**Background**

A state innovation agency equips university teams for road races between robots, up to the half marathon. It buys by open tender and needs a human-shaped robot that runs on two legs. The teams write their own control software and do their own repairs between races.

**Goals**

- Run on tarmac, with sprints of 4 m/s.
- Run 0.75 h on one charge at a mean of 600 W. One person changes the battery beside the road in two minutes, without tools.
- Place and tilt each foot freely, and swing the arms and trunk against the legs. The hands carry nothing.
- Withstand a landing of 4.5 kN on one foot.
- Stop the joints from a button on the robot or by radio, while the computer keeps its record.
- Let a team renew a worn joint with hand tools.

**Constraints**

- Standing height 1.2 to 1.55 m, for the race class and the teams' vans.
- Mass up to 50 kg, so that two people can lift it. It is also hung from a gantry for set-up.
- Supply at 48 V, to suit the teams' chargers.
- The organiser's tracker, 66 x 36 x 16 mm, rides on the upper body with a view of the sky.
- Dry weather, 5 to 30 °C, road dust and grit.
- 100 robots a year, at a price of up to EUR 60,000 each.
- The maker is a robotics firm with its own machining, printing, sheet-metal and assembly shops. It has regular suppliers of castings, forgings, mouldings, extrusions, springs, gears, heat treatment, plating, circuit boards, motors and bearings.

## Design

**What a running step asks**

I plan for 38 kg and 1.38 m: 65 mm from ground to ankle, 340 to the knee, 290 to the hip and 685 to the crown. A free foot needs six axes a leg. Four in each arm and one at the waist make 21.

In mid-stance I assume 2.5 body weights, 2.5 x 38 x 9.81 = 932 N. With the knee bent 50 degrees, the line from hip to ankle passes 132 mm from the knee, so the knee needs 932 x 0.132 = 123 N m. With the load 85 mm ahead of the ankle, the ankle needs 79 N m. The swinging leg needs about 20 rad/s at hip and knee. The 4.5 kN landing is twelve body weights, and it sizes bearings and brackets.

**Two drives for 21 joints**

One size everywhere would be cheapest to make. But a drive fit for the knee weighs about 1.95 kg, and 21 of them would take 41 of the 50 kg. A third size would fit some joints better, but would split small batches further. The price aim settles it at two: nine large drives for waist, hips and knees, and twelve small ones for ankles and arms.

The large drive is 112 mm across and gives 46 N m lasting and 127 peak. Its motor gives 2.4 N m and 4,800 rpm at 48 V. A strain-wave gear at 50:1 would turn at 10 rad/s, too slow. A plain planetary stage with 12 and 76 teeth gives 7.3:1 and only 18 N m. Stepped planets of 60 and 20 teeth give 1 + 76 x 60 / (12 x 20) = 20:1, hence 25.1 rad/s, and still 20.4 when the pack is down to 39 V. A winding for 3,900 rpm would fall to 16.6 there, short of the leg's 20. The faster one gives 0.083 N m per ampere, so its peak of 6.7 N m takes 81 A, and the driver boards' bridges are sized for 90. Three 5 mm dowels can carry the peak torque to the link alone, at 127 / (3 x 0.018) = 2.35 kN each.

The small drive is 70 mm across, with a bought 25:1 reducer: 11 N m lasting, 31.5 peak.

**The hip sets the robot's width**

All three hip axes meet at one point, which keeps the control simple. The pitch drives lie back to back in the pelvis. From the middle outward come 0.5 mm of gap, 67 of drive, 4.2 of saddle and 56.3 to the roll axis: 128 mm. Spreading the axes would bring the hips closer, but lengthen the leg's brackets.

That spacing costs torque. Standing on one leg with the trunk upright takes up to 38 x 9.81 x 0.128 = 48 N m in roll, against 46 lasting, and mid-stance takes 932 x 0.128 = 119, against 127 peak. The controller must lean the body over that leg.

At a landing the load stands 68.5 mm outside the pitch bearing: 308 N m. The equivalent load is 4.5 + 2 x 0.308 / 0.088 = 11.5 kN, against the 15.5 kN of the 80 x 96 mm crossed-roller bearing. The factor is 1.35. A larger bearing doesn't fit the housing.

The fork below hangs from the roll output in front and from a ball bearing behind. By levers the rear one takes 4.5 x 25 / 86.5 = 1.3 kN. The knee is held on both sides too, by its drive's output and a second ball bearing.

**An ankle with its motors in the calf**

A large drive at the ankle would be strong enough, but would put 2 kg at the fastest end of the leg. One small drive gives 31.5 N m, too little. So two small drives lie crosswise in the shin, 114 and 212 mm below the knee. Their 36 mm cranks work two links on a bar 47 mm behind the ankle. Moving together they pitch the foot, and moving oppositely they roll it. Pitch gets 2 x 31.5 x 1.3 = 82 N m peak and 29 lasting.

The foot hangs on a hardened cross in needle bearings. Lugs on the shin stop the cranks before dead centre. The foot is an open aluminium plate bonded into a bought running sole, which brings tread and cushioning without a mould.

**Trunk, battery and stop**

The trunk is a frame of flat plates: base, top, two ribs, two side webs and two shoulder plates. A single casting would have fewer joints, but needs a pattern and is awkward to wire. The shells carry no frame load. A flat on the chest, tilted 26 degrees upward, takes the tracker.

The pack holds 48 V x 10 Ah = 480 Wh, and 600 W for 0.75 h takes 450. It slides in from behind onto a floating connector, and two thumb screws hold it. A fan blows between its cells.

The stop button and the radio contact lie in series with a relay that cuts the drive supply, while the computer stays on. The joints have no brakes, so a stopped robot sinks. Once the supply is cut, the driver boards must short the motor windings to slow this, so their gate drivers need a feed that the stop leaves on; it can still topple, so on the road it is to be stopped by radio, from a distance. Two lifting eyes take the gantry.

**Leads across moving joints**

Each limb has one loom of two power cores and a data pair, running from drive to drive. The slack hangs between fixed points instead of sliding through guides. The waist's loop is 300 mm long, and its full turn needs 255. At the shoulder, which turns 250 degrees, the lead rolls as a U in a round channel.

**Making a hundred a year**

- The main leg brackets are milled from 7075. I estimate about 425 MPa at a hole's edge in the hip saddle at a landing, against a yield of 503. Ordinary cast aluminium would not stand that. Lightly loaded plates are 6061.
- Drive parts are turned, with both rotor bearing seats cut in one chucking so that they run true.
- The large drive's gears are cut from steel and hardened: 16MnCr5 for sun and planets, 42CrMo4 for the ring.
- The body's covers are nylon, printed from powder with walls mostly of 2 mm. With head and hands there are 28 printed shapes. Moulds at an assumed EUR 8,000 each would add EUR 2,240 to each robot of the first year.
- The ribs are laser-cut, then drilled and tapped.

**Assembly and repair**

The drives are built and calibrated first. Waist and pitch drives go on the pelvis, then each leg grows downward: saddle, roll drive, fork, thigh, shin, foot. The trunk follows, with frame, shells and battery, and the arms come last.

With its front cap off, a large drive releases bearing, carrier, planets and ring gear as one cartridge. The sun gear is pressed into the rotor's shaft and stays with the motor; if it wears, the whole drive is exchanged. So is a small drive, whose gears are bonded in.

**Check against the brief**

- Height: met, 1.38 m against 1.2 to 1.55.
- Mass: met by the 38 kg plan. Adding up the parts gives an estimate nearer 42 kg, or 43 with a third string of cells, still under 50; to be weighed. At 43 kg the knee would need 139 N m in mid-stance and the hip's roll 119 x 43 / 38 = 135, both against 127, and the ankle 90 against 82, so the controller would have to keep the leg straighter, the load nearer the ankle and the body further over the leg.
- 4 m/s: to be tested. The ankle may need 31 to 35 N m r.m.s. at full speed, against 29 lasting, and the knee 123 / 79 times as much, 48 to 54, against 46. At 39 V the large drives still reach 20.4 rad/s against 20, but that is without load; the torque left at 20 has still to be worked out. The small drives fall from 20.1 to 16.3 rad/s there, which gives the ankle's pitch 16.3 / 1.3 = 12.5, against the 15 planned for it; it needs a faster winding unless the stride asks less, which has to be worked out. The heat of ankles, knees and hips in a sprint, with that of their boards, has still to be worked out.
- 0.75 h at 600 W: missed. A new pack lasts so long only if it is run to 6 % charge; with a 15 % reserve it is 0.68 h. A third string of cells must join the two: 480 x 3 / 2 = 720 Wh, for about 1 kg, a larger case and a larger opening for it in the back rib and covers. Its place has to be worked out: a pack of 128 x 3 / 2 = 192 mm in height would run into the rib's crossbar and the stop button, and one of 112 x 3 / 2 = 168 mm in width would cut through the side webs and the rib's legs, which measure 162 over their outer edges.
- Battery change: no tools needed; the two minutes are to be tested.
- Foot, arm and trunk movement: met on each axis alone: the foot pitches through 80 degrees and rolls through 40, the waist turns 180 and the shoulder swings 250. Full hip or ankle roll is not available at full pitch. Is this free enough for the buyer?
- 4.5 kN landing: to be tested. The hip bearing has a factor of 1.35, where handbooks ask 2 or more of roller bearings under shock, and the saddle little margin; both need a look after a hard fall. Unless less than 4.5 x 1.35 / 2 = 3.04 kN proves to reach the hip, the housing must grow for a stronger bearing. The knee's 127 N m holds 4.5 kN only up to 127 / 4.5 = 28 mm from its axis; with the leg bent further the drive is forced back, and the load on its gears must be calculated.
- Stop: missed in part. Button and radio cut the drive supply and the computer stays on, which is to be tested, but nothing slows the joints after that. A feed for the gate drivers that can't drive the joints, and the current and torque of the shorted windings at full speed, have still to be worked out.
- Joint repair: met in part. Drives of both sizes can be exchanged with hand tools, but the second bearings at hip and knee and the ankle's pin and bearings are pressed in, and need a press. A hand-screwed one of 40 kN comes with the robot, with its posts and sleeves. The ankle's pin sits tightest: 0.03 mm over size, it bears on the cross with 210,000 x 0.03 / (2 x 10) x (1 - 10² / 18²) = 218 MPa, and at a friction of 0.15 it takes 0.15 x 218 x 3.14 x 10 x 18.8 = 19.3 kN to move. Two pullers come too, one with jaws and one that spreads inside a bearing. Whether the second draws the needle bearings out of their blind holes, with only 0.3 mm behind them, is to be tested.
- 48 V: met, the pack runs from 39 to 54.6 V. Do the teams' chargers end at 54.6 V and fit its socket? The buyer is to be asked.
- Gantry: met, each of the two eyes is rated for 75 kg in a straight pull, against 43.
- Tracker: it has its place, but the trunk and head hide the sky behind it; reception is to be tested.
- Heat: to be tested. I estimate the cells at 22 to 29 K above the air, and the computer slows the run from 55 °C, which a 30 °C day could reach. The third string would cut their heat by a third; the rise that is left has to be worked out. At 5 °C the pack gives less, and how much is to be tested. The knee drives sit in closed barrels.
- Grit: the drives' output bearings are sealed or wiped, but the ankle's roll bearings and the links' ball joints are open; to be tested.
- Price: not costed; this must be done before release, against the EUR 60,000. Two drive sizes, flat plates, billet and printed covers serve it.

Two further trade-offs: after more than ten minutes off, the robot must be switched on in its rest pose, because the encoders no longer count turns; and only the ankles have hard stops. A wrong start can make a joint lash out, and safety from that is missed: the other 17 axes need stops too, and whenever the count is lost the controller must feel gently for the stops of all 21, with the robot hung from the gantry. Where each stop's faces meet, and the blow that they take, have still to be worked out.

There is no gantry beside the road, so a backup cell on the front rib keeps the encoders counting through a battery change. They and the drives' controllers take up to 10 W, or 1.7 Wh in ten minutes, and the cell holds 3.7 V x 0.8 Ah = 3 Wh.

The model that follows lacks these changes:

- Release waits for: shorted windings, joint stops, third string.

design.py (build123d, millimetres) builds the pieces and their assembly, and ends with product, the parts list, where each made piece names the folder of its shop programs. Its other words: bodies: what moves as one, the first standing still; joins: how the copies of a body hold; joints: a tree, each at 0 in the pose drawn; loops: pins that close a linkage; couples: gears, screws, belts and cables; cables: drawn only; order: each copy with the way it comes from, and how far; show: about six seconds of the product at work; yearly: how many are made in a year; spec: the ratings, loads, sizes and flows of such a product; drives: what moves each axis; tools: tool points with their payload; balances: it walks, flies, swims or balances; tolerances: datums, sizes and fits that matter, by piece. Part 1 of 5:

FILE: design.py
"""Running humanoid robot, 1.38 m and 38 kg, with 21 driven axes. Every link is drawn standing: x to the robot's left, y to its back, z up."""
import functools
import math
from bisect import bisect
from itertools import accumulate
from types import SimpleNamespace

from build123d import *


# ---------------------------------------------------------------- skeleton
HIP_X = 128  # middle to each thigh's axis
THIGH = 290  # hip to knee
SHANK = 340  # knee to ankle
ANKLE_HEIGHT = 65  # ankle to the sole's tread
SHOULDER_X = 245  # middle to each arm's axis
SHOULDER_Z = 378  # hip to shoulder
UPPER_ARM = 250  # shoulder to elbow
FOREARM = 185  # elbow to wrist
HEAD_TOP = 685  # hip to the crown

# Each axis from standing: lowest, highest, top speed in rad/s. Pitch is positive backward, roll and yaw outward.
# The limits are the controller's; only the ankle cranks have hard stops. Each range is free alone; full hip or ankle roll is not to be had at full pitch
AXES = {"waist": (-90, 90, 12), "hip pitch": (-120, 45, 20), "hip roll": (-20, 60, 15), "hip yaw": (-60, 60, 15), "knee": (0, 135, 20), "ankle pitch": (-35, 45, 15), "ankle roll": (-20, 20, 15),
        "shoulder pitch": (-170, 80, 15), "shoulder roll": (-10, 130, 15), "arm yaw": (-90, 90, 15), "elbow": (-130, 0, 15)}
STRIDE = {"waist": (-17, -17), "hip pitch": (2, -47), "hip roll": (-1, 2), "hip yaw": (4, -3), "knee": (54, 27), "ankle pitch": (22, -12), "ankle roll": (0, 0),
          "shoulder pitch": (9, 48), "shoulder roll": (24, 17), "arm yaw": (-9, -5), "elbow": (-122, -115)}
HIP_HEIGHT = 642

# ---------------------------------------------------------------- fasteners and fits
PITCH = {2: 0.4, 2.5: 0.45, 3: 0.5, 4: 0.7, 5: 0.8, 6: 1, 8: 1.25}  # ISO 261 coarse
CLEARANCE = {2: 2.4, 3: 3.4, 4: 4.5, 5: 5.5, 6: 6.6}  # ISO 273 medium
CAP_HEAD = {2: 3.8, 3: 5.5, 4: 7, 5: 8.5, 6: 10}  # ISO 4762
HEX_KEY = {2: 1.5, 3: 2.5, 4: 3, 5: 4, 6: 5}
SUNK_HEAD = 2.24  # ISO 10642 head, in diameters
INSERT = 4, 4  # M3 heat-set insert: diameter, length
LEAD = 0.4  # lead-in chamfer
SLIP = 0.04  # a pilot's clearance, off the shaft
EASY = 0.1  # that of a large or a milled one
BOND = 0.05  # glue gap on a diameter
TIGHT = 0.03  # interference of a press fit
SNUG = 0.015  # of a ball bearing's seat, N7
DOWEL_GRIP = 0.02  # of a drive's dowels in its flange
K5, FILM = 0.01, 0.02  # a bearing is this tight on its shaft or stub; a rotor's has this gap for retaining compound in its seat
H7 = 0.02  # play of a seat that slides over a bearing's outer ring
NEST = 0.2  # play of a large drive's housing in a link
NIP = 0.03  # by which a cap or a clamp squeezes its bearing ring; each is faced to suit the height at which its ring stands

# ---------------------------------------------------------------- drives; z runs from the rear cover to the output face
LARGE = SimpleNamespace(
    name="Large", od=112, front=65.5, face=67, fins=(18, 10, 51.5),  # fins: start, grooves, root radius; inside a link's barrel they are packed with heat-conducting paste
    bore=100, stack=(12, 27), coils=6, gap_d=75, rotor_bore=62, rim=2.5, slots=24, poles=28,  # frameless motor
    web=(34, 35.8), boss=28, rear_bearing=(15, 24, 16.3), front_bearing=(12, 21, 29.8),  # rotor bearings: bore, outside, z
    hub_web=(13.3, 15.3), sun_shank=(7, 14), gear_bore=94, output_bearing=(80, 96, 55, 8), shoulder=53.6, cap=3.5,
    mount=4, threads=(9.5, 8.5), front_circle=(106, 6, 30), rear_circle=106, bolt=5, bolt_circle=36, pilot=12,
    dowel=5, dowels=3, dowel_hole=5.02, board=76,  # three fitted hard pins carry the peak torque alone, at 2.35 kN each
    socket=(24, 9.5, 12), nose=(21, 7.5, 8),  # XT60 with two signal pins: wide, high, deep
    head=(27, 11, 7), ways=8, lug=(3, 12, 0, 15.5),  # the plug's head: wide, thick, z; its lug: screw, length, y, z
    ratio=20, rated=46, peak=127)
SMALL = SimpleNamespace(
    name="Small", od=70, front=52, face=53, fins=(18, 8, 31.5),
    bore=60, stack=(13, 23), coils=4.5, gap_d=43, rotor_bore=33, rim=1.8, slots=18, poles=20,  # frameless motor
    web=(28.3, 30), boss=22, rear_bearing=(10, 19, 14.3), front_bearing=(8, 16, 24),
    hub_web=(11.6, 13.4), sun_shank=(4, 12), gear_bore=52, output_bearing=(40, 51, 45, 5), shoulder=44, cap=0,
    mount=3, threads=(7.5, 8), front_circle=(60, 6, 30), rear_circle=65, bolt=4, bolt_circle=28, pilot=10, dowel=3, dowels=1, dowel_hole=3.1, board=56,
    socket=(17, 7, 7.5), nose=(15, 5.2, 6), head=(19, 8, 6), ways=5.5, lug=(2, 6, 0, 13),  # XT30 2+2
    ratio=25, rated=11, peak=31.5)
# An ankle's drive is the small one with a larger output bearing for the overhung link; the shank clamps its outer ring
ANKLE = SimpleNamespace(**vars(SMALL) | dict(name="Ankle", front=53, face=56, output_bearing=(40, 56, 45, 8), front_circle=(63, 6, 0), head=(18, 9, 5.5), ways=4.5, lug=(2, 10, 11.5, 6)))
FIN_PITCH, FIN_GAP = 3, 2
AIR_GAP = 0.6
BALL_BEARING_WIDTH = 5
PILOT_LENGTH = 3
COVER_FLOOR, COVER_RIM = 1.5, 2.5
SOCKET_INSET = 1.8  # of its back from the motor's bore
CAP_SCREWS, CLAMP_SCREWS, CLAMP_BORE, CLAMP_TOP = (103, 12, 15), (71, 12, 15), 62, 66.5  # they hold the large output bearing's rings: circle, count, first angle
CLAMP_ROOM = 86  # in a link that holds a large drive by its front
NUT_PITCH, NUT_D, NUT_T, NUT_HOLES = 0.5, 46, 2.7, (43, 4, 1.5)  # an M40 ring nut clamps a small output bearing's inner ring; its spanner's holes: circle, count, size
NUT_RELIEF = 39.2, 0.9, 0.2  # behind that thread: diameter, width, and how far it runs under the bearing
STATOR_KEY, KEY_Z, KEY_REACH = (2, 6), 15, 1.2  # a dowel through the housing's wall stands so far into the stator's keyway, opposite the socket
ROLL_NECK = 7.5  # the shoulder roll drive's plug reaches so far behind its cover, and lets the arm's lead out toward the axis
WIPER = NUT_D - 0.2, 52, 0.4  # keeps grit out of the small output bearing: bore, outside, thickness
BOARD_Z, BOARD_T = 3.5, 1.6  # both driver boards have one circuit; the large one has a ring of capacitors round it
BOARD_NOTCH = 20  # in that ring, for the socket's wires
BOARD_SCREWS = 49, 4, 45  # circle, count, first angle
BOARD_PADS = {"+48V": (24, 16), "GND": (24, -16), "CAN": (25, 0), "U": (24, 90), "V": (24, 180), "W": (24, 270), "NTC": (25, 30)}  # radius and angle of the wires' pads
BOARD_NUT, BOARD_NUT_HOLE = (2.8, 1.4, 4.35, 1.5), 3  # M2 solder nut: shank and body, each with its height
WIRE, WIRE_HOLE = 2, 2.2  # the tinned ends of the supply and phase leads, 2.5 mm2
WINDOWS = {net: 4.5 if net in ("CAN", "NTC") else 6 for net in BOARD_PADS}  # in the cover: the wires are soldered through them
COVER_SEAL, SEAL_RECESS = (58, 0.25), 0.3  # a self-adhesive disc shuts them: diameter, thickness
PAD = 22, 41.5, 2.5  # the gap pad under the bridges: bore, outside, free thickness; it is squeezed by a fifth
# One magnet on the rotor gives 65 mT at an MA730 on the axis (40 to 100 allowed); the board's controller counts its turns.
MAGNET = 6, 2.5
MAGNET_Z, HUB_Z = 8, 10  # face of the rotor's encoder magnet, which stands clear of the steel shaft; end of that shaft
MOUNT_ANGLE, BOLT_ANGLE, DOWEL_ANGLE, COVER_ANGLE = 30, 30, 60, 60  # first hole of each circle; the socket lies at 0

# stepped planets of the large drive: 1 + 76 x 60 / (12 x 20) = 20
FAST_MODULE, SUN_TEETH, WHEEL_TEETH, SUN_SHIFT = 0.7, 12, 60, 0.3
SLOW_MODULE, PINION_TEETH, RING_TEETH = 0.9, 20, 76
BACKLASH = 0.04  # off each gear
PLANET_R = FAST_MODULE * (SUN_TEETH + WHEEL_TEETH) / 2
WHEEL_Z, WHEEL_WIDTH, PINION_WIDTH = 36.5, 8.5, 10.7
PLANET_BORE, PLANET_PIN, PIN_HEAD, PIN_ROOT = 11, 8, (13, 1), 0.6
PLANET_WASHER, PLANET_PLAY = (8.1, 14, 0.5), 0.2  # a planet runs between this hard shim and its pin's hard head
CARRIER_ROOM, CARRIER_Z = 74.4, WHEEL_Z + WHEEL_WIDTH + PINION_WIDTH + PLANET_PLAY + PLANET_WASHER[2]  # the hollow in the carrier's back: diameter, floor
PIN_FLOOR, PIN_VENT = 65.8, 3.2  # each pin is pressed home on this floor
CARRIER_PLATE, CARRIER_PLATE_Z = (34, 68), (33, 36)  # the carrier's second cheek: bore and outside, and its two faces
CARRIER_POSTS, CARRIER_SCREWS, POST_SCREW = (46, 66), (56, 3, 60), 4  # its posts stand between the wheels: inside and outside; their screws: circle, count, first angle
RUNNING_GAP = 0.5  # from that plate to the wheels and to the rotor plate
SUN_SEAT = 6.5, 7  # the sun is pressed in only between the rotor's bearings, so that their seats keep their size: diameter, length
SPLINE = 16.5, 18.2  # the wheel sits on the pinion's own teeth, cut down: they carry its torque and time it
CAGE_LENGTH, CAGE_Z = 8, (38.3, 47.1)
RING_Z, RING_WIDTH, RING_RIM, RING_NOSE, RING_FLANGE = 45.6, 10, 77, 73.6, 4
RING_KEY = 4, 8  # six dowels lie half in the ring gear and half in the housing, and take 420 N each at peak torque
KEYWAY_Z = LARGE.output_bearing[2] - RING_KEY[1] - 0.5  # their seats' floor: the bearing never stands on the keys
RING_TIP = SLOW_MODULE * (RING_TEETH - 1.6)
REDUCER_PIN = 4  # three on the small reducer's carrier, on the output's bolt circle
SUN_HEX, HEX_PILOT = (4.5, 5), (4.6, 6.5)  # a hexagon socket in the small rotor shaft drives that reducer's sun: across flats, depth; the hole that it is broached from


# ---------------------------------------------------------------- pelvis, from the middle of the hip axis
PELVIS_R, PELVIS_RIBS, PELVIS_LIP = 58.5, (12, 44, 60), 3  # the ribs' faces along x
PITCH_REAR = 0.5  # middle to each hip pitch drive's cover
PELVIS_STEPS = (53, 25), (46, 34.5), (28, 51.5)  # y, z: corners of the screw pockets
PELVIS_TIES, PELVIS_DOWEL = ((51, 44), (45.5, -45.5)), (42, 52.5)  # y, z
SEAT_T, SEAT_SCREW, SEAT_EAR = 5, (52, 36), (46, 86)
GUARD_X, GUARD_TOP, GUARD_SCREW, GUARD_BOSS = 58, 17, (36, 12.5), 2.75
GUARD_FOOT, GUARD_TAPER = 39, (-9, -32)  # it narrows between these heights, for the legs to roll in
IMU_SIZE, IMU_Z, IMU_SCREW = (36, 21, 9), 28.5, 6.5
PLUG_ROOM, PELVIS_CLIP = (20, 14.5), (36, 21.5)  # x, z
WAIST_REAR = PELVIS_R + SEAT_T
WALL = 2  # of printed shells
GAP = 0.25  # half a seam between shells
SEAM = 1, 0.6  # a seam line in one piece: wide, deep

# ---------------------------------------------------------------- hip, from the hip's centre
SADDLE_X = PITCH_REAR + LARGE.face - HIP_X
SADDLE_Z, SADDLE_SCREWS, SADDLE_DOWEL = 53, ((-51.5, 45.5), (-40.5, 47.5)), (-52.5, 35)
SADDLE_PLAY, SADDLE_WELL = 0.6, 11.5  # of its hollow on the roll drive's diameter; the well over each screw's head
SADDLE_SEAT = 5.5, 4.2  # its thickness at the top and the bottom screw, and at the other four; all are of class 10.9 or better
ROLL_REAR, HIP_RING_T, HIP_RING_BORE, HIP_RING_SEAT = 34, 10, 76, 4
ROLL_FRONT = ROLL_REAR - LARGE.front
CAP_FLANGE, CAP_DEPTH = 4.5, 21
STUB_BEARING = 20, 32, 7  # 6804 with C3 clearance, behind the roll and knee drives
FORK_FRONT, FORK_HEAD, FORK_WIDTH, FORK_RIB, FORK_DISC = -60, 27, 50, 42, 7.5
FORK_LEDGE = 46, 3.1  # beyond this x the disc is only so thick, and passes under the pelvis when the leg rolls in
YAW_REAR = -87
STRAP_Y, STRAP_T, STRAP_SCREWS = 62, 4.5, ((9, -79), (7, -146.5))
COLLAR_D, COLLAR_WIDTH, COLLAR_LIP, COLLAR_BORE = 120, 15, 3, 95.4  # its lip is screwed to the yaw drive's front
THIGH_RING_D, THIGH_RING_TOP, THIGH_RING_T, THIGH_RING_LOW, THIGH_SPIGOT = 118, YAW_REAR - LARGE.face, 9, -183, 106

# ---------------------------------------------------------------- thigh and shank, from the knee's axis
THIGH_TOP = THIGH + THIGH_RING_TOP - THIGH_RING_T
THIGH_X, THIGH_FRONT, THIGH_BACK, THIGH_WEB = 28, -43, 40, 5
WING_X, WING_T, WING_SCREWS, WING_DOWEL = 47, 8, [(x, y) for x in (-41, 41) for y in (-16, 0, 16)], 32
KNEE_R, KNEE_REAR, KNEE_FLOOR, KNEE_RIM = 58.5, -31, 4.5, 30
THIGH_COVER_Z, THIGH_COVER_SCREW = (44, 106.5), (-38.5, 85)
PLUG_BOX, PLUG_BOX_AT = (48, 42, 17), (-6, 83)
CHEEK_R, CHEEK_T, CHEEK_SCREW = 30, 7, (15, -70)
CHEEK_CAP, KNEE_BEVEL = (46, 1.5), 1.2  # the inner cheek's round cap: diameter, height; the bevel of the barrel's rim
CHEEK_CLIP = -48  # z of the knee lead's clip
CHEEK_OUT, CHEEK_IN = KNEE_REAR + LARGE.face, KNEE_REAR - KNEE_FLOOR - 1
SHANK_X, SHANK_BARREL, SHANK_RING_T, KNEE_ROOM = 21, 37.6, 4, 61
ANKLE_DRIVES = -114, -212
SHANK_SLOTS, SHANK_SLOT_ANGLE = ((-260, 21), (-274, 18.5), (-288, 16)), 22  # z and half length
SHANK_WINDOW = -291, -251  # lightening
SHIN_SCREW, HOOD_SCREW = (9, -168), (-33.8, -160)
SHIN_ROWS = [(-305, -16, 16, -29, -10, 4), (-280, -18, 18, -34, -14, 4), (-210, -24, 24, -46, -22, 4.5), (-130, -34, 34, -53, -20, 5),
             (-100, -37, 37, -54, -18, 5), (-80, -38.5, 38.5, -50, -15, 5), (-62, -38, 38, -39, -12, 5)]

# ---------------------------------------------------------------- ankle and foot, from the ankle's centre
ANKLE_R, ANKLE_GAP, ANKLE_SLOT = 15, 22, 40
NEEDLE_BEARING = 10, 14, 10  # HK 1010
NEEDLE_SEAT, NEEDLE_DEPTH, END_PLAY, TRUNNION_ROOT = NEEDLE_BEARING[1] - TIGHT, NEEDLE_BEARING[2] + 0.3, 0.1, 0.6
THRUST_WASHER = 12, 18, 1  # at each end of the roll axis
PITCH_WASHER = 10.1, 20, 1.5  # bonded to each prong of the shank
PITCH_BEARING, PITCH_LIP, PITCH_BOSS, ANKLE_PIN = 12, (11, 1.5), 24, 50  # HK 1012 RS: width; the lip that it stops on: bore, thickness
CRANK, HEEL, CRANK_T, BALL_X, BALL_JOINT = 36, 47, 7.5, 38, (6, 16, 9, 5, 13)  # GEG 6 E: bore, outside, the two widths, ball
LINKS, LINK_T = (228, 131), 6
CRANK_TIP, CRANK_ARM = 7.5, 6  # radius, thickness
CRANK_STOPS, STOP_LUG = (-58, 80), (21.5, 25.5, 6)  # lugs on the shank stop each crank 19 degrees or more short of dead centre; their ends along its edge, and width
LEVERAGE = 1.3  # of the links on the foot, at its least; 1.4 in mid-stance
UPRIGHT_Y, UPRIGHT_R, UPRIGHT_SCREW, UPRIGHT_FLANGE, UPRIGHT_T = 24, 10, {-1: (19, -30), 1: (19, 37)}, 5, 12
UPRIGHT_DOWEL = 30
HEEL_BAR, HEEL_TAPER, HEEL_WALL = 14, (20, 31, 9.5), 4  # the bar tapers between these x to the ball's face
FOOT_TOP, FOOT_UNDER, FOOT_HEEL, FOOT_ENDS = -24, -44, -33, (-142, -70, 58)  # toe, step and heel along y
FOOT_HOLE, TOE_HOLE, HEEL_HOLE = 3.4, (15.5, -118), (14, 48)
SOLE_GROOVE = (-130, -52), (-70, -55), (-25, -50), (10, -44), (40, -49), (68, -47)  # y, z along the side wall
SOLE_ROWS = [(-86, -34, 34, -63, -27, 3.5), (-62, -38, 38, -ANKLE_HEIGHT, -26, 4), (-35, -39, 39, -64, -27, 4), (-10, -37, 37, -58, -31, 4), (12, -38, 38, -62, -35, 4), (50, -43, 43, -ANKLE_HEIGHT, -39, 4.5),
             (90, -45, 45, -ANKLE_HEIGHT, -39, 4.5), (122, -41, 41, -62, -38, 4), (156, -37, 37, -59, -37, 3.5)]  # from heel to toe

# ---------------------------------------------------------------- torso, from the middle of the hip axis
BASE_Z, PLATE_T, FRAME_Y, RIB_T = WAIST_REAR + LARGE.face, 8, 44, 3.04
RIB_LIP = 1.5  # by which the ribs stand over the base and the top, for an edge round their screws
BASE_X, TOP_X, TOP_Z, SHOULDER_PLATE_X = 105, 108, 448, 140
RIB_SCREWS = [(66, BASE_Z + 4), (75, BASE_Z + 4), (20, TOP_Z - 4), (96, TOP_Z - 4), (SHOULDER_PLATE_X - 4, SHOULDER_Z - 30), (SHOULDER_PLATE_X - 4, SHOULDER_Z + 30)]
WEB_X, WEB_LEVELS, WEB_BAR = 76, (148, 245, 330, 435), 5  # a truss at each side, from rib to rib
CHEST_BOSSES, BELLY_BOSSES = ((118, 405), (95, 330)), ((54, 160), (54, 262))
BACK_BOSSES, SURROUND_BOSSES, BACK_SEAM = ((118, 365), (58, 430)), ((70, 165), (70, 265)), 297
LEAD_NOTCH = 100, 32  # in the base, for each leg's lead
HEM_SLIT = 10  # from each lead's hole to the waist's opening: a flank slides on and off over the fitted looms
FLANK_SCREW, FLANK_TAB, SIDE_SCREW = 13, (135, 142), (9, 268)
TORSO_ROWS = [(z, -x, x, front, back, n) for z, x, front, back, n in (
    (104, 116, -84, 66, 3.2), (130, 122, -86, 70, 3.2), (180, 130, -89, 74, 3.2), (250, 145, -92, 80, 3), (300, 162, -94, 85, 3), (340, 174, -94, 88, 3),
    (380, 179, -91, 88, 3), (420, 173, -81, 83, 3), (448, 152, -66, 76, 2.8), (470, 106, -51, 67, 2.5), (490, 54, -28, 56, 2.2))]
CHEST_RAISE = 6
CHEST_PLATE = (126, 319), (146, 332), (146, 418), (118, 446)  # x, z
CHEST_ROWS = [(z, x0 - 1, x1 + 1, front - CHEST_RAISE * (1 if z < 400 else 0.6), back, n) for z, x0, x1, front, back, n in TORSO_ROWS]
CHEST_PANEL = 36, 390, 410, 5  # half width, lowest, highest, corner
PIN_HOLE, CHEST_HOLE, ARMPIT_HOLES = 3, (120, 428), ((-42, 272), (-33, 281), (-24, 272))
SEAM_Z, BELLY_TOP, FLANK_Y = 250, (72, 314), (-58, -42, 42)
HEM = (68, 108), (126, 131)
NECK_X, NECK_Y = 47, (-56, 48)
TRACKER_AT, TRACKER_TILT, TRACKER_SIZE = (-81, 433), 26, (66, 36, 16)
EYE_X, EYE_PILLAR = 94, (20, 28)
HANDLE_X, HANDLE_Y, HANDLE_TOP, HANDLE_BAR = 78, 34, 506, 14
WELL_X, WELL_Y, WELL_Z = 66, 12, 458  # a well in the back shell leaves the fingers 36 under the bar
BATTERY, BATTERY_Y, BATTERY_SCREW = (112, 78, 128), -11, (30, 286)
LID_T, LID_SCREWS, PEG_AT, PEG_D = 9, (155, 255), (42, 164), 8  # the case's lid, whose two pegs enter the front rib
DOCK, DOCK_NOSE, DOCK_SCREW = (34, 18, 18), (24, 8, 8), (22, -25)  # the battery slides onto this connector
CLINCH = 5.4, 0.9, 7.9, 2  # M4 self-clinching nut: shank and body, each with its height
POWER_BOARD, POWER_BOARD_Z, POWER_HOLES, SPACER = (96, 130), 210, (43, 60), 6
POWER_PLUGS = {"waist": (48, -34), "sensor": (-44.8, -34), "leg": (48, -9), "arm": (48, 15), "battery": (0, 72),
               "stop": (29.5, 60), "computer": (17, 60), "fans": (-17, 60), "receiver": (-30.5, 60), "backup": (-37, 60), "bus": (0, -58), "brake": (31, -52), "switch": (-31, -21.5), "status": (-20, -21.5)}
LEADS = {"leg": 9, "waist": 9, "shank": 7, "arm": 6, "sensor": 5}  # outside diameters
CLIPS = [(side, name) for name, sides in (("leg", (1, -1)), ("waist", (1,)), ("sensor", (-1,)), ("arm", (1, -1))) for side in sides]  # on the front rib
CLIP_X, CLIP_REACH, CLIP_BAND = 68, 9, (8, 1.2)
WEB_CLIPS = {"leg": (28, 168), "trunk": (-2, 148)}  # y, z of the leads, clipped to each side web over the hem
RESISTOR, RESISTOR_AT, RESISTOR_HOLE, RESISTOR_FOOT = (15, 50, 15), (52, 375), (10.7, 19.85), 2.5
CUT_OUT = 11, 14, 5  # the thermal fuse on its back
COMPUTER, COMPUTER_Z, COMPUTER_HOLES = (100, 79), 375, (43, 29)
FAN_AT, FAN_SIZE, FAN_HOLES = (42, 395), (40, 10), 16
PACK_FAN_Z, PACK_FAN, PACK_FAN_HOLES, PACK_DUCT = 222, (60, 20), 25, 57  # draws air over the power board's back, and blows it through the pack
PACK_VENTS, PACK_VENT = range(178, 255, 19), (92, 3)  # the air ways between the rows of cells: heights, and size
STOP_AT, SWITCH_X, RECEIVER_Z = (88, 325), -40, 329
BACKUP_X, BACKUP = -48, (42, 20, 20)  # beside the receiver, this cell keeps the encoders counting while the battery is changed
POST_X, POST_FOOT, BROW_Z, CAP_SCREW_X = 40, (29, 14), 576, 73
CAP_ROWS = [(556, -76, 76, -79, 81, 2.3), (585, -82, 82, -84, 86, 2.3), (620, -78, 78, -80, 82, 2.3), (650, -65, 65, -67, 70, 2.2), (672, -42, 42, -43, 48, 2.1), (HEAD_TOP, -12, 12, -10, 16, 2)]

# ---------------------------------------------------------------- arm, from the shoulder's centre
HUB_X, HUB_R, HUB_T = SHOULDER_PLATE_X + SMALL.face - SHOULDER_X, 19.5, 8
ARM_ROLL_REAR, SMALL_RING_T, SMALL_RING_BORE = 28, 6, 49
BAND_R, BAND_END = 42, 2.5
BAND_SKIRT, REAR_COVER_Y, REAR_SWELL = 34, 36.5, 3  # the band's and the rear cover's edges, and that cover's extra depth for the arm's lead
# The arm's lead rolls as a U in a smooth channel round the pitch drive, between the ring's floor and a disc that turns with the arm
CHANNEL_R, CHANNEL_Z, SHOULDER_RING_R, SHOULDER_RING_Z = (36.3, 43.1), (2.8, 52.2), 44.6, (1.2, 54.2)
DISC_GAP, DISC_WEB, DISC_SCREW, DISC_TAB = 22, (28, 55, 57), (-42.5, -20.5), 2.5  # half angle of the lead's gap; the web's half height and faces
YOKE_Y, YOKE_R, YOKE_SCREWS = (-45, -42, -36), 20, (-11, 0, 11)  # the disc's face, the plate's two faces
ARM_YAW_REAR, YAW_SEAT_T, EAR_X, EAR_SCREW = -52, 8, 39.5, (7, -68)
ARM_SEAM, ARM_DISH = -145, (52, 1.5)  # the front cover is dished round the yoke's boss: diameter, depth
ARM_ROWS = (ARM_SEAM, 36, 36, 2.3), (-125, 38, 38.5, 2.4), (-100, 40, 41.5, 2.7), (-68, 42, 45, 3.3), (-45, 42.5, 46, 4), (0, 42.5, 46, 4.5)  # z, half width, half depth, fullness
CUFF_ROWS = [(-204, -29, 33.5, -19.5, 19.5, 5), (-190, -30, 34, -20.5, 20.5, 4.5), (-177, -32, 34.5, -25.5, 25.5, 3.5), (-160, -35, 35.5, -34, 34, 2.6), (ARM_SEAM - 1, -36, 36, -36, 36, 2.3)]
CUFF_SPLIT, CUFF_SCREWS = 8, (-153, -192)
ELBOW_REAR, ELBOW_PLATE_T, ELBOW_PLATE_WIDTH = -31, 6, 30
ELBOW_OUT = ELBOW_REAR + SMALL.face

# ---------------------------------------------------------------- forearm and hand, from the elbow's axis
BONE_T, TANG, TANG_END, HAND_SCREW, SHELL_SCREW = 4, (8, 20), -215, -203, 22
BONE_NECK = 17  # half its width under the elbow drive
ELBOW_BOSS, ELBOW_CAP, ELBOW_ROOM, ELBOW_FACES = 35, 52, 37, (-37.3, 35.5)
FOREARM_ROWS = [(-FOREARM, -24, 24, -24, 24, 2.2), (-150, -26.5, 26.5, -27, 27, 2.2), (-110, -31, 30.5, -31, 31.5, 2.3), (-75, -34.5, 33.5, -35, 35.5, 2.5), (-55, -36, 34.5, -30, 38, 2.8),
                (-38, -36.5, 34.5, -21, 40, 3.4), (-15, -36.5, 34.5, -18, 41.5, 4), (5, -33, 32, -5, 42, 4), (25, -24, 24, 16, 42.5, 3.5), (45, -10, 10, 31, 42.5, 3)]
PALM_ROWS = [(-288, -6, 24, -36, 36, 3), (-262, -15, 27, -38, 38, 3), (-235, -23, 28, -37, 36, 2.6), (-205, -25, 27, -31, 31, 2.3), (-FOREARM - 0.3, -25, 25, -26, 26, 2.2)]
WRIST_SEAM, SPUR_SEAM = 14 - FOREARM, ((40, -70), (21, -48), (21, -38), (28, -22))  # z; y and z round the elbow's spur
FINGERS = (-26, 70), (-8.5, 78), (9, 74), (26, 60)  # y of each knuckle, and how far down the finger reaches
THUMB = (-292, -21, -27, 9.5), (-270, -21, -33, 11), (-245, -15, -30, 13), (-215, -5, -15, 12)  # z, x, y, radius
# ================================================================ sketches and holes
X, Y, Z = Vector(1, 0, 0), Vector(0, 1, 0), Vector(0, 0, 1)
CUT, KEEP = Mode.SUBTRACT, Mode.INTERSECT
OVER = Rot(180, 0, 0)
UP, DOWN = (Align.CENTER, Align.CENTER, Align.MIN), (Align.CENTER, Align.CENTER, Align.MAX)


def polar(r, angle):
    return r * math.cos(math.radians(angle)), r * math.sin(math.radians(angle))


def bolt_circle(d, count=6, start=0):
    return [polar(d / 2, start + 360 * k / count) for k in range(count)]


def chamfered(points):
    """The corners (r, z) of a half section; (r, z, c) is a corner chamfered by c."""
    out = []
    for before, p, after in zip([points[-1], *points], points, [*points[1:], points[0]]):
        for other in (before, after) if len(p) > 2 else (None,):
            step = p[2] / math.dist(p[:2], other[:2]) if other else 0
            out.append(tuple(a + step * (b - a) for a, b in zip(p[:2], other or p)))
    return out


def half_section(points):
    return Face(Wire.make_polygon([(r, 0, z) for r, z in chamfered(points)]))


def outline(*corners):
    """A polygon; (u, v, r) is a corner rounded to r."""
    edges, ends = [], []
    for before, p, after in zip([corners[-1], *corners], corners, [*corners[1:], corners[0]]):
        at = Vector(*p[:2])
        a, b = (Vector(*before[:2]) - at).normalized(), (Vector(*after[:2]) - at).normalized()
        half, r = math.acos(a.dot(b)) / 2, p[2] if len(p) > 2 else 0
        ends.append((at + a * (r / math.tan(half)), at + (a + b).normalized() * (r / math.sin(half) - r) if r else None, at + b * (r / math.tan(half))))
    for (start, middle, end), following in zip(ends, [*ends[1:], ends[0]]):
        edges += [Edge.make_three_point_arc(start, middle, end)] if middle is not None else []
        edges += [Edge.make_line(end, following[0])] if (end - following[0]).length > 1e-6 else []
    return Face(Wire(edges))


def belt(*circles):
    """The outline that wraps circles (u, v, r) anticlockwise; a negative r is a hollow, 0 a sharp corner."""
    spans, edges = [], []
    for (u, v, r), (p, q, s) in zip(circles, [*circles[1:], circles[0]]):
        normal = math.degrees(math.atan2(q - v, p - u) - math.acos((r - s) / math.hypot(p - u, q - v)))
        spans.append((normal, Vector(u, v) + polar(r, normal), Vector(p, q) + polar(s, normal)))
    for (u, v, r), (came, _, start), (goes, end, far) in zip(circles, [spans[-1], *spans], spans):
        if r:
            turn = (goes - came) % 360 if r > 0 else -((came - goes) % 360)
            edges.append(Edge.make_three_point_arc(start, Vector(u, v) + polar(r, came + turn / 2), end))
        edges.append(Edge.make_line(end, far))
    return Face(Wire(edges))


def disc(d, u=0, v=0):
    return Face(Wire.make_circle(d / 2, Plane((u, v, 0))))


def hexagon(flats):
    return outline(*bolt_circle(flats / math.cos(math.pi / 6)))


def panel(u0, u1, v0, v1, r=0):
    return outline((u0, v0, r), (u1, v0, r), (u1, v1, r), (u0, v1, r))


def slot(a, b, width):
    return belt(*[(*tuple(end)[:2], width / 2) for end in (a, b)])


def opened(shape, r):
    """A pocket's outline with the corners that a cutter leaves."""
    return Face(shape.face().outer_wire().offset_2d(-r).offset_2d(r))


def on(axis, at, *faces):
    """Sketches laid square to an axis: (u, v) are (y, z) on X, (x, z) on Y and (x, y) on Z."""
    plane = Plane.YZ.offset(at) if axis == X else Plane.XZ.offset(-at) if axis == Y else Plane.XY.offset(at)
    return [plane.location * face for face in faces]


def prism(axis, a, b, *faces, mode=Mode.ADD):
    """Extrudes the sketches from a to b along the axis."""
    extrude(on(axis, min(a, b), *faces), abs(b - a), axis, mode=mode)


def both(points):
    """The points and their mirror images across u = 0."""
    return [(side * u, *rest) for side in (1, -1) for u, *rest in points]


def symmetric(*corners):
    """The outline of which these corners, from the bottom up, are the half at u > 0."""
    return outline(*corners, *[(-u, *rest) for u, *rest in corners[::-1]])


def frame(origin, z, x=None):
    return Plane(origin, x_dir=x, z_dir=z).location


def spots(axis, at, points, side=1):
    """Mouths of holes at (u, v) on a face that looks along side x axis."""
    return [frame((at, u, v) if axis == X else (u, at, v) if axis == Y else (u, v, at), axis * side) for u, v in points]


def around(place, d, count=6, start=0):
    return [place * Pos(*p) for p in bolt_circle(d, count, start)]


def drilled(places, d, depth, lead=0):
    with Locations(*places):
        Cylinder(d / 2, depth, align=DOWN, mode=CUT)
        if lead:
            Cone(d / 2, d / 2 + lead, lead, align=DOWN, mode=CUT)


def tapped(places, d, depth, through=False):
    """A thread at its major diameter; a blind one has three pitches of tap drill under it."""
    drilled(places, d, depth)
    if not through:
        drilled(places, round(d - PITCH[d], 1), depth + 3 * PITCH[d])


def counterbored(places, d, depth, sunk=0, over=0):
    """A screw's hole under its seat; sunk is the depth of the head's room above the seat, over its extra width."""
    drilled(places, CLEARANCE[d], depth)
    if sunk:
        drilled([p * Pos(0, 0, sunk) for p in places], CAP_HEAD[d] + 1 + over, sunk)


def countersunk(places, d, depth):
    drilled(places, CLEARANCE[d], depth, (SUNK_HEAD * d - CLEARANCE[d]) / 2)


def output_holes(size, face, thick, sunk=None):
    """The pattern of a link that is thick over a drive's output face: pilot, dowels and six screws, countersunk or with their seats sunk."""
    drilled([face * OVER], size.pilot, thick, LEAD)
    drilled(around(face * OVER, size.bolt_circle, size.dowels), size.dowel_hole, thick, 0.3 * (size is LARGE))
    if sunk is None:
        countersunk(output_seats(size, face, thick), size.bolt, thick)
    else:
        counterbored(output_seats(size, face, thick - sunk), size.bolt, thick - sunk, sunk)


def output_seats(size, face, thick):
    """An output face has its first dowel on +x."""
    return around(face * Pos(0, 0, thick), size.bolt_circle, 6, BOLT_ANGLE)


def front_seats(size, at, thick):
    """The screws that hold the drive at this place by its front, through a plate that is thick."""
    return around(at * Pos(0, 0, size.front + thick), *size.front_circle)


def rear_seats(size, at, thick):
    return around(at * OVER * Pos(0, 0, thick), size.rear_circle, 6, MOUNT_ANGLE)


def insert_holes(places):
    drilled(places, INSERT[0], INSERT[1] + 2)


def handed(side):
    """Pieces are drawn for the left; the right one is their mirror image."""
    if side < 0:
        mirror(about=Plane.YZ, mode=Mode.REPLACE)


def teeth(module, count, shift=0.0, thinner=BACKLASH, tip=None, root=None):
    """Involute teeth of 20 degrees, the first on +x; each flank is two arcs."""
    pitch, pressure = module * count / 2, math.radians(20)
    base, tip, root = pitch * math.cos(pressure), tip or pitch + module * (1 + shift), root or pitch - module * (1.25 - shift)
    involute = lambda r: math.tan(a := math.acos(min(base / r, 1))) - a
    half = lambda r: math.degrees((module * (math.pi / 2 + 2 * shift * math.tan(pressure)) - thinner) / (2 * pitch) + involute(pitch) - involute(r))
    low = max(base, root)
    radii = [low + (tip - low) * f for f in (0, 0.15, 0.4, 0.7, 1)]
    edges = []
    for k in range(count):
        middle = 360 * k / count
        for side in (-1, 1):
            p = [polar(r, middle + side * half(r)) for r in radii]
            edges += [Edge.make_three_point_arc(*p[:3]), Edge.make_three_point_arc(*p[2:])]
            edges += [Edge.make_line(polar(root, middle + side * half(root)), p[0])] if root < base else []
        edges.append(Edge.make_line(polar(tip, middle - half(tip)), polar(tip, middle + half(tip))))
        edges.append(Edge.make_line(polar(root, middle + half(root)), polar(root, middle + 360 / count - half(root))))
    return Face(Wire(edges))


# ================================================================ standard parts
def make_cap_screw(d, length):
    with BuildPart() as screw:
        revolve(half_section([(0, -length), (d / 2, -length, 0.12 * d), (d / 2, 0), (CAP_HEAD[d] / 2, 0), (CAP_HEAD[d] / 2, d, 0.1 * d), (0, d)]), Axis.Z)
        extrude(on(Z, d, outline(*bolt_circle(HEX_KEY[d] / math.cos(math.pi / 6)))), 0.55 * d, -Z, mode=CUT)
    return screw.part


def make_sunk_screw(d, length):
    head = SUNK_HEAD * d / 2
    with BuildPart() as screw:
        revolve(half_section([(0, -length), (d / 2, -length, 0.1 * d), (d / 2, d / 2 - head), (head, 0), (0, 0)]), Axis.Z)
        extrude(on(Z, 0, outline(*bolt_circle((d + 1) / 2 / math.cos(math.pi / 6)))), 0.44 * d, -Z, mode=CUT)
    return screw.part


def make_dowel(d, length):
    with BuildPart() as pin:
        revolve(half_section([(0, 0), (d / 2, 0, d / 10), (d / 2, length, d / 10), (0, length)]), Axis.Z)
    return pin.part


def make_ring(bore, outside, width):
    """A plain ring: a magnet, a washer, or a needle cage without its needles, which stands clear of its pin."""
    with BuildPart() as ring:
        revolve(half_section([(bore / 2, 0), (outside / 2, 0), (outside / 2, width), (bore / 2, width)]), Axis.Z)
    return ring.part


def make_ball_bearing_inner(bore, outside, width):
    return make_ring(bore, bore + 0.32 * (outside - bore), width)


def make_ball_bearing_outer(bore, outside, width):
    """The outer ring with its balls and seals."""
    r = bore / 2 + 0.16 * (outside - bore) + 0.05
    with BuildPart() as ring:
        revolve(half_section([(r, 0.2), (outside / 2 - 1.5, 0.2), (outside / 2 - 1.5, 0), (outside / 2, 0, 0.3), (outside / 2, width, 0.3), (outside / 2 - 1.5, width), (outside / 2 - 1.5, width - 0.2), (r, width - 0.2)]), Axis.Z)
    return ring.part


def make_roller_bearing_inner(bore, outside, width):
    """The inner ring, with its row of crossed rollers drawn as one ridge."""
    r, middle, row = bore / 2 + 0.2 * (outside - bore), width / 2, 0.1 * (outside - bore)
    with BuildPart() as ring:
        revolve(half_section([(bore / 2, 0, 0.3), (r, 0), (r, middle - row), (r + 1.5 * row, middle), (r, middle + row), (r, width), (bore / 2, width, 0.3)]), Axis.Z)
    return ring.part


def make_roller_bearing_outer(bore, outside, width):
    r, middle, row = bore / 2 + 0.2 * (outside - bore) + 0.06, width / 2, 0.1 * (outside - bore)
    with BuildPart() as ring:
        revolve(half_section([(r + row / 2, 0), (outside / 2, 0, 0.3), (outside / 2, width, 0.3), (r + row / 2, width), (r + row / 2, middle + row / 1.5), (r + 1.5 * row, middle), (r + row / 2, middle - row / 1.5)]), Axis.Z)
    return ring.part


# ================================================================ sculpted bodies
def section(z, x0, x1, y0, y1, n):
    """The outline at height z. n: 2 an ellipse, 3 full, 6 nearly square."""
    x, y, edges = (x0 + x1) / 2, (y0 + y1) / 2, []
    for side in (1, -1):
        turns = [k * math.pi / 400 for k in range(401)]
        fine = [Vector(x + side * (x1 - x) * (abs(math.sin(t)) ** (2 / n) if 0 < k < 400 else 0), y + side * (y0 - y) * math.copysign(abs(math.cos(t)) ** (2 / n), math.cos(t)), z) for k, t in enumerate(turns)]
        run = [0, *accumulate((b - a).length for a, b in zip(fine, fine[1:]))]
        marks = [(bisect(run, s := run[-1] * k / 12) - 1, s) for k in range(1, 12)]
        points = [fine[0], *(fine[i] + (fine[i + 1] - fine[i]) * ((s - run[i]) / (run[i + 1] - run[i])) for i, s in marks), fine[-1]]
        edges.append(Edge.make_spline(points, [X * (k * side * run[-1] / 12) for k in (1, -1)], parameters=list(range(13)), scale=False))
    return Wire(edges)


def domed(row, depth):
    """Rows that close an end over depth."""
    z, x0, x1, y0, y1, n = row
    x, y = (x0 + x1) / 2, (y0 + y1) / 2
    return [(z + depth * (1 - math.sqrt(1 - f * f)), x + (x0 - x) * f, x + (x1 - x) * f, y + (y0 - y) * f, y + (y1 - y) * f, n) for f in (0.25, 0.45, 0.65, 0.8, 0.92, 1)]


def even(rows):
    """Rows at even steps, on curves that pass through the given ones and never overshoot them."""
    steps = [math.hypot(b[0] - a[0], max(abs(v - u) for u, v in zip(a[1:5], b[1:5]))) for a, b in zip(rows, rows[1:])]
    rates = [[(v - u) / h for u, v in zip(a, b)] for a, b, h in zip(rows, rows[1:], steps)]
    slopes = [rates[0], *([2 * p * q / (p + q) if p * q > 0 else 0 for p, q in zip(a, b)] for a, b in zip(rates, rates[1:])), rates[-1]]
    out, count = [], min(max(round(sum(steps) / 12), 16), 30)
    for i in range(count):
        s, k = i * sum(steps) / (count - 1), 0
        while k < len(steps) - 1 and s > steps[k]:
            s, k = s - steps[k], k + 1
        t, h = s / steps[k], steps[k]
        out.append([(1 + 2 * t) * (1 - t) ** 2 * a + t * (1 - t) ** 2 * h * p + t * t * (3 - 2 * t) * b + t * t * (t - 1) * h * q for a, b, p, q in zip(rows[k], rows[k + 1], slopes[k], slopes[k + 1])])
    return out


def body(rows, wall=0.0, domes=(0, 0), past=(1, 1), at=Plane.XY):
    """A smooth solid through rows (z, x0, x1, y0, y1, n), from the lowest up; domes round its two ends.
    With wall it is the room inside, which runs past each end by so much."""
    rows = list(rows)
    if wall:
        near = [(rows[max(k - 1, 0)], rows[min(k + 1, len(rows) - 1)]) for k in range(len(rows))]
        rows = [(r[0], *(r[i] + wall * math.hypot(1, (b[i] - a[i]) / (b[0] - a[0])) * (1 if i % 2 else -1) for i in range(1, 5)), r[5]) for r, (a, b) in zip(rows, near)]
        rows[0], rows[-1] = (rows[0][0] - past[0], *rows[0][1:]), (rows[-1][0] + past[1], *rows[-1][1:])
    low, high = (domed(row, sign * depth) if depth else [row] for row, sign, depth in ((rows[0], 1, domes[0]), (rows[-1], -1, domes[1])))
    return Solid.make_loft([at * section(*row) for row in even([*low, *rows[1:-1], *high[::-1]])])


def block(axis, a, b, face):
    """A prism as a tool for cutting bodies."""
    return Solid.extrude(on(axis, min(a, b), face.face())[0], axis * abs(b - a))


def stripe(points, width):
    """A band along a line of points."""
    return Face(Wire.make_polygon(points, close=False).offset_2d(width / 2))


# ================================================================ drives
def lips(s):
    """Radii up to which the output bearing's inner and outer ring are backed."""
    bore, outside, *_ = s.output_bearing
    return bore / 2 + (outside - bore) / 7, outside / 2 - (outside - bore) / 6

def housing_profile(s):
    """The large drive's gears and bearing go in and come out at the front, the small drive's at the rear; an ankle's bearing goes in at the front."""
    _, outside, z, width = s.output_bearing
    r, gears, lip, seat, end = (outside - K5 * (s is not LARGE)) / 2, s.gear_bore / 2, lips(s)[1], s.bore / 2 + BOND / 2, s.front - s.cap
    if s is LARGE:
        front = [(r, end, LEAD), (r, z - RING_FLANGE), (gears, z - RING_FLANGE)]
    elif s is ANKLE:
        front = [(r, end, LEAD), (r, z + NIP), (gears, z + NIP)]
    else:
        recess, floor = (WIPER[1] + NEST) / 2, end - WIPER[2]
        front = [(recess, end), (recess, floor), (lip, floor), (lip, z + width), (r, z + width), (r, z, 0.3), (gears, z)]
    return [(seat, COVER_RIM, LEAD), (s.od / 2, COVER_RIM, LEAD), (s.od / 2, end, LEAD), *front, (gears, s.web[1], LEAD), (seat, s.web[1])]


def socket_mouth(s):
    return s.bore / 2 - SOCKET_INSET + s.socket[2]


def lug_seat(s):
    """Of the screw that holds the plug to the housing."""
    d, _, y, z = s.lug
    return frame((socket_mouth(s) + d, y, z), X)


def key_place(r):
    return frame((-r, 0, KEY_Z), -X)


def fin_grooves(s):
    return [s.fins[0] + k * FIN_PITCH for k in range(s.fins[1])]


def make_drive_housing(s):
    front, rear, (wide, high, _) = frame((0, 0, s.front - s.cap), Z, X), frame((0, 0, COVER_RIM), -Z, X), s.socket
    with BuildPart() as housing:
        revolve(half_section(housing_profile(s)), Axis.Z)
        revolve([half_section([(s.fins[2], z), (s.od, z), (s.od, z + FIN_GAP), (s.fins[2], z + FIN_GAP)]) for z in fin_grooves(s)], Axis.Z, mode=CUT)
        extrude(on(Z, COVER_RIM, panel(s.bore / 4, s.od, -wide / 2, wide / 2)), high, Z, mode=CUT)  # notch for the socket
        tapped([lug_seat(s)], s.lug[0], s.bore / 4, through=True)
        drilled([key_place(s.od / 2)], STATOR_KEY[0], (s.od - s.bore) / 2 + 1)
        tapped(around(front, *s.front_circle), s.mount, s.threads[0])
        tapped(around(rear, s.rear_circle, 6, MOUNT_ANGLE), s.mount, s.threads[1])
        tapped(around(rear, s.rear_circle, 3, COVER_ANGLE), 2, 5)
        if s is LARGE:
            tapped(around(front, *CAP_SCREWS), 3, 8)
            prism(Z, KEYWAY_Z, s.front, *key_ways(), mode=CUT)
    return housing.part


def key_ways():
    return [disc(RING_KEY[0] + FILM, *p) for p in bolt_circle(LARGE.output_bearing[1])]


def bearing_cap_profile():
    (_, outside, z, width), r, lip = LARGE.output_bearing, LARGE.od / 2, lips(LARGE)[1]
    pilot, low, face = (outside + EASY) / 2, LARGE.front - LARGE.cap, z + width - NIP
    return [(pilot, low, 0.3), (r, low), (r, LARGE.front, LEAD), (lip, LARGE.front), (lip, face), (pilot, face)]


def make_bearing_cap():
    """The large housing's front: it clamps the output bearing's outer ring, and the ring gear under it."""
    front = Pos(0, 0, LARGE.front)
    with BuildPart() as cap:
        revolve(half_section(bearing_cap_profile()), Axis.Z)
        countersunk(around(front, *CAP_SCREWS), 3, LARGE.cap)
        drilled(around(front, *LARGE.front_circle), CLEARANCE[LARGE.mount] - 0.2, LARGE.cap)
    return cap.part


def bearing_clamp_profile():
    r, face = lips(LARGE)[0], sum(LARGE.output_bearing[2:]) - NIP
    return [(CLAMP_BORE / 2, face, LEAD), (r, face), (r, CLAMP_TOP, LEAD), (CLAMP_BORE / 2, CLAMP_TOP)]


def make_bearing_clamp():
    """Clamps the output bearing's inner ring on the large flange."""
    with BuildPart() as clamp:
        revolve(half_section(bearing_clamp_profile()), Axis.Z)
        countersunk(around(Pos(0, 0, CLAMP_TOP), *CLAMP_SCREWS), 3, 4)
    return clamp.part


def make_wiper():
    """Bonded into the small housing's front; its bore wipes the ring nut."""
    bore, outside, thick = WIPER
    with BuildPart() as wiper:
        prism(Z, 0, thick, disc(outside) - disc(bore))
    return wiper.part


def ring_nut_profile():
    r, face = SMALL.output_bearing[0] / 2, lips(SMALL)[0] + 0.4
    return [(r, 0), (face, 0), (face, 0.3), (NUT_D / 2, 0.3), (NUT_D / 2, NUT_T, 0.3), (r, NUT_T)]


def make_ring_nut():
    """Set with thread lock. Its raised face bears on the inner ring only."""
    circle, count, d = NUT_HOLES
    with BuildPart() as nut:
        revolve(half_section(ring_nut_profile()), Axis.Z)
        drilled(around(Pos(0, 0, NUT_T), circle, count), d, NUT_T)
    return nut.part


def nut_relief(s):
    """From, to and radius."""
    d, wide, under = NUT_RELIEF
    low = sum(s.output_bearing[2:]) - under
    return low, low + wide, d / 2


def nut_thread(male, low, high):
    return [{"male": male, "d": SMALL.output_bearing[0], "pitch": NUT_PITCH, "from": [0, 0, low], "to": [0, 0, high]}]


def output_profile(s):
    bore, _, z, width = s.output_bearing
    shoulder, top, pilot = lips(s)[0], z + width, (s.pilot - SLIP) / 2
    if s is LARGE:
        r, boss = bore / 2, (CLAMP_BORE - EASY) / 2
        back, front = [(0, CARRIER_Z), (CARRIER_ROOM / 2, CARRIER_Z), (CARRIER_ROOM / 2, s.shoulder)], [(r, top - NIP, LEAD), (boss, top - NIP), (boss, s.face, LEAD)]
    else:
        r, (low, high, root) = (bore + K5) / 2, nut_relief(s)
        back, front = [(0, s.shoulder)], [(r, low), (root, low), (root, high), (bore / 2, high), (bore / 2, s.face, 0.3)]
    return [*back, (shoulder, s.shoulder), (shoulder, z), (r, z), *front, (pilot, s.face), (pilot, s.face + PILOT_LENGTH, LEAD), (0, s.face + PILOT_LENGTH)]


def make_drive_output(s):
    """The output flange; in the large drive it is the planets' carrier too."""
    low = CARRIER_Z if s is LARGE else s.shoulder
    face, back, thick = frame((0, 0, s.face), Z, X), frame((0, 0, low), -Z, X), s.face - low
    with BuildPart() as flange:
        revolve(half_section(output_profile(s)), Axis.Z)
        tapped(around(face, s.bolt_circle, 6, BOLT_ANGLE), s.bolt, thick, through=True)
        drilled(around(face, s.bolt_circle, s.dowels, DOWEL_ANGLE), s.dowel - DOWEL_GRIP, 7, 0.3)
        if s is LARGE:
            drilled(around(back, 2 * PLANET_R, 3), PLANET_PIN - TIGHT, PIN_FLOOR - low, 0.3)  # the pin is the needles' race, so the hole is under size
            drilled(around(back, 2 * PLANET_R, 3), PIN_VENT, thick)  # lets the air out, and a punch in
            tapped(around(face, *CLAMP_SCREWS), 3, thick, through=True)
            tapped(around(face, *CARRIER_SCREWS), POST_SCREW, thick, through=True)
        else:
            drilled(around(back, s.bolt_circle, 3), REDUCER_PIN + 2 * BOND, thick, 0.3)
    return flange.part


def rotor_plate_profile(s):
    (_, rear, z0), (_, front, z1), r = s.rear_bearing, s.front_bearing, s.bore / 2
    rear, front, lip = rear + FILM, front + FILM, z1 + BALL_BEARING_WIDTH
    return [(rear / 2, z0 - LEAD, 0.3), (s.boss / 2, z0 - LEAD), (s.boss / 2, s.stack[1]), (r, s.stack[1]), (r, s.web[1], LEAD), (front / 2 - 1.2, s.web[1]), (front / 2 - 1.2, lip),
            (front / 2, lip), (front / 2, z0 + BALL_BEARING_WIDTH, 0.3), (rear / 2, z0 + BALL_BEARING_WIDTH)]


def make_rotor_plate(s):
    """Carries both rotor bearings, and is the stator's shoulder."""
    with BuildPart() as plate:
        revolve(half_section(rotor_plate_profile(s)), Axis.Z)
        extrude(on(Z, s.stack[1], disc(s.bore - 2 * s.rim + 1.2) - disc(s.boss + 1)), s.web[0] - s.stack[1], Z, mode=CUT)  # room for the end windings
        if s is LARGE:
            wall, floor, room = s.web[1] - s.web[0], CARRIER_PLATE_Z[0] - RUNNING_GAP, CARRIER_PLATE[1] + 2 * RUNNING_GAP
            prism(Z, floor - wall, s.web[0], disc(room + 2 * wall) - disc(s.boss))
            prism(Z, floor, s.web[1], disc(room) - disc(s.boss + 1), mode=CUT)  # dished round the carrier plate
    return plate.part


def rotor_shaft_profile(s):
    (rear, _, z0), (front, _, z1), (shank, deep) = s.rear_bearing, s.front_bearing, s.sun_shank
    seat, collar, start, end = (rear + TIGHT) / 2, rear / 2 + 1.25, HUB_Z, s.web[1] + 0.4
    pocket, floor, ledge = ((MAGNET[0] + 2 * BOND) / 2, MAGNET_Z + MAGNET[1]), end - deep - 2, end - deep + SUN_SEAT[1] - 0.4
    if s is LARGE:
        bore = [(shank / 2, end), (shank / 2, ledge), (SUN_SEAT[0] / 2, ledge), (SUN_SEAT[0] / 2, floor)]
    else:
        bore = [(HEX_PILOT[0] / 2, end, LEAD), (HEX_PILOT[0] / 2, end - HEX_PILOT[1]), (shank / 2, end - HEX_PILOT[1]), (shank / 2, floor)]
    return [(pocket[0], start), (seat, start, LEAD), (seat, s.hub_web[1]), (collar, s.hub_web[1]), (collar, z0), ((rear + K5) / 2, z0), ((rear + K5) / 2, z0 + BALL_BEARING_WIDTH + 0.6),
            (rear / 2 - 0.4, z0 + BALL_BEARING_WIDTH + 1), (rear / 2 - 0.4, z1), (front / 2, z1), (front / 2, end, LEAD), *bore, (1.5, floor), (1.5, pocket[1]), pocket]


def make_rotor_shaft(s):
    """The hub's seat has a straight knurl."""
    with BuildPart() as shaft:
        revolve(half_section(rotor_shaft_profile(s)), Axis.Z)
        if s is not LARGE:
            end = max(p[1] for p in rotor_shaft_profile(s))
            prism(Z, end - SUN_HEX[1], end, hexagon(SUN_HEX[0]), mode=CUT)
    return shaft.part


def rotor_hub_profile(s):
    bore, r, (low, high), top = s.rear_bearing[0] / 2, (s.rotor_bore - BOND) / 2, s.hub_web, s.stack[1] + 2
    return [(bore, HUB_Z), (bore + 3.5, HUB_Z), (bore + 3.5, low), (r, low, LEAD), (r, top), (r + 1.2, top), (r + 1.2, top + 1), (r - 1.6, top + 1), (r - 1.6, high), (bore, high, 0.3)]


def make_rotor_hub(s):
    with BuildPart() as hub:
        revolve(half_section(rotor_hub_profile(s)), Axis.Z)
    return hub.part


def cover_profile(s):
    r = (s.bore - SLIP) / 2
    return [(0, 0), (s.od / 2, 0, LEAD), (s.od / 2, COVER_RIM), (r, COVER_RIM), (r, BOARD_Z, 0.3), (0, BOARD_Z)]


def board_seats(at):
    return around(at * Pos(0, 0, SEAL_RECESS) * OVER, *BOARD_SCREWS)


def cover_pocket(s):
    """Leaves the spigot, and a land round each of the board's screws."""
    shape, land = disc(s.bore - 3), 7
    if s is LARGE:
        return shape - [disc(land, *p) for p in bolt_circle(*BOARD_SCREWS)]
    for near, far in zip(bolt_circle(*BOARD_SCREWS), bolt_circle(2 * s.bore, *BOARD_SCREWS[1:])):
        shape -= slot(near, far, land)
    return opened(shape, 3.5)


def make_drive_cover(s):
    """Closes the motor, and is the board's seat and heat sink. The wires are soldered through its windows once every screw is tight; it still comes off alone."""
    outside = frame((0, 0, 0), -Z, X)
    with BuildPart() as cover:
        revolve(half_section(cover_profile(s)), Axis.Z)
        prism(Z, COVER_FLOOR, BOARD_Z, cover_pocket(s), mode=CUT)
        prism(Z, 0, SEAL_RECESS, disc(COVER_SEAL[0] + 0.4), mode=CUT)
        prism(Z, 0, COVER_FLOOR, *[disc(d, *polar(*BOARD_PADS[net])) for net, d in WINDOWS.items()], mode=CUT)
        countersunk(board_seats(Pos()), 2, BOARD_Z)
        drilled(around(outside, s.rear_circle, 6, MOUNT_ANGLE), CLEARANCE[s.mount] - 0.2, COVER_RIM)
        countersunk(around(outside, s.rear_circle, 3, COVER_ANGLE), 2, COVER_RIM)
    return cover.part


def make_cover_seal():
    with BuildPart() as seal:
        prism(Z, 0, COVER_SEAL[1], disc(COVER_SEAL[0]))
    return seal.part


def make_thermal_pad():
    """Lies between the cover's four lands, inside the circle of the solder joints."""
    return make_ring(*PAD)


def board_outline(s):
    return (disc(s.board) - panel(SMALL.board / 2, s.board, -BOARD_NOTCH / 2, BOARD_NOTCH / 2, 1)).face() if s is LARGE else disc(s.board)


def make_drive_board(s):
    with BuildPart() as board:
        prism(Z, 0, BOARD_T, board_outline(s))
        drilled(around(Pos(0, 0, BOARD_T), *BOARD_SCREWS), BOARD_NUT_HOLE, BOARD_T)
        drilled(spots(Z, BOARD_T, [polar(*BOARD_PADS[net]) for net in ("+48V", "GND", *"UVW")]), WIRE_HOLE, BOARD_T)
    return board.part


def socket_outline(s, less):
    wide, high, _ = s.socket
    return panel(less - wide / 2, wide / 2 - less, COVER_RIM + less, COVER_RIM + high)


def socket_way(s):
    """Keyed by one cut corner."""
    y, z, middle = s.nose[0] / 2, s.nose[1] / 2, COVER_RIM + s.socket[1] / 2
    return outline((-y, middle - z), (y, middle - z), (y, middle), (y - z, middle + z), (-y, middle + z))


def make_drive_socket(s):
    """Two power contacts and two signal pins."""
    back, mouth = s.bore / 2 - SOCKET_INSET, socket_mouth(s)
    with BuildPart() as socket:
        prism(X, back, mouth, socket_outline(s, BOND))
        prism(Z, COVER_RIM, BOARD_Z + BOND, panel(0, s.bore / 2 + BOND, -s.socket[0], s.socket[0]), mode=CUT)  # over the cover's spigot
        prism(X, mouth - s.nose[2] - 0.5, mouth, socket_way(s), mode=CUT)
    return socket.part


def make_drive_plug(s, neck=0):
    """Moulded on the loom, which runs through it: its contacts carry one drive's current. Its lug is screwed to the housing, and takes the leads' pull."""
    (d, _, y, z), mouth, (wide, thick, level) = s.lug, socket_mouth(s), s.head
    with BuildPart() as plug:
        prism(X, s.bore / 2, mouth, disc(CAP_HEAD[d] + 1, y, z))
        prism(Z, 0, s.front, disc(s.od), mode=CUT)
        prism(X, mouth, mouth + d, slot((0, COVER_RIM + s.socket[1] / 2), (y, z), CAP_HEAD[d] + 1))
        prism(X, mouth, mouth + thick, panel(-wide / 2, wide / 2, -neck if neck else level - thick / 2, level + thick / 2, 1))
        prism(X, mouth - s.nose[2], mouth, socket_way(s))
        drilled([lug_seat(s)], CLEARANCE[d], s.socket[2] + d)
    return plug.part
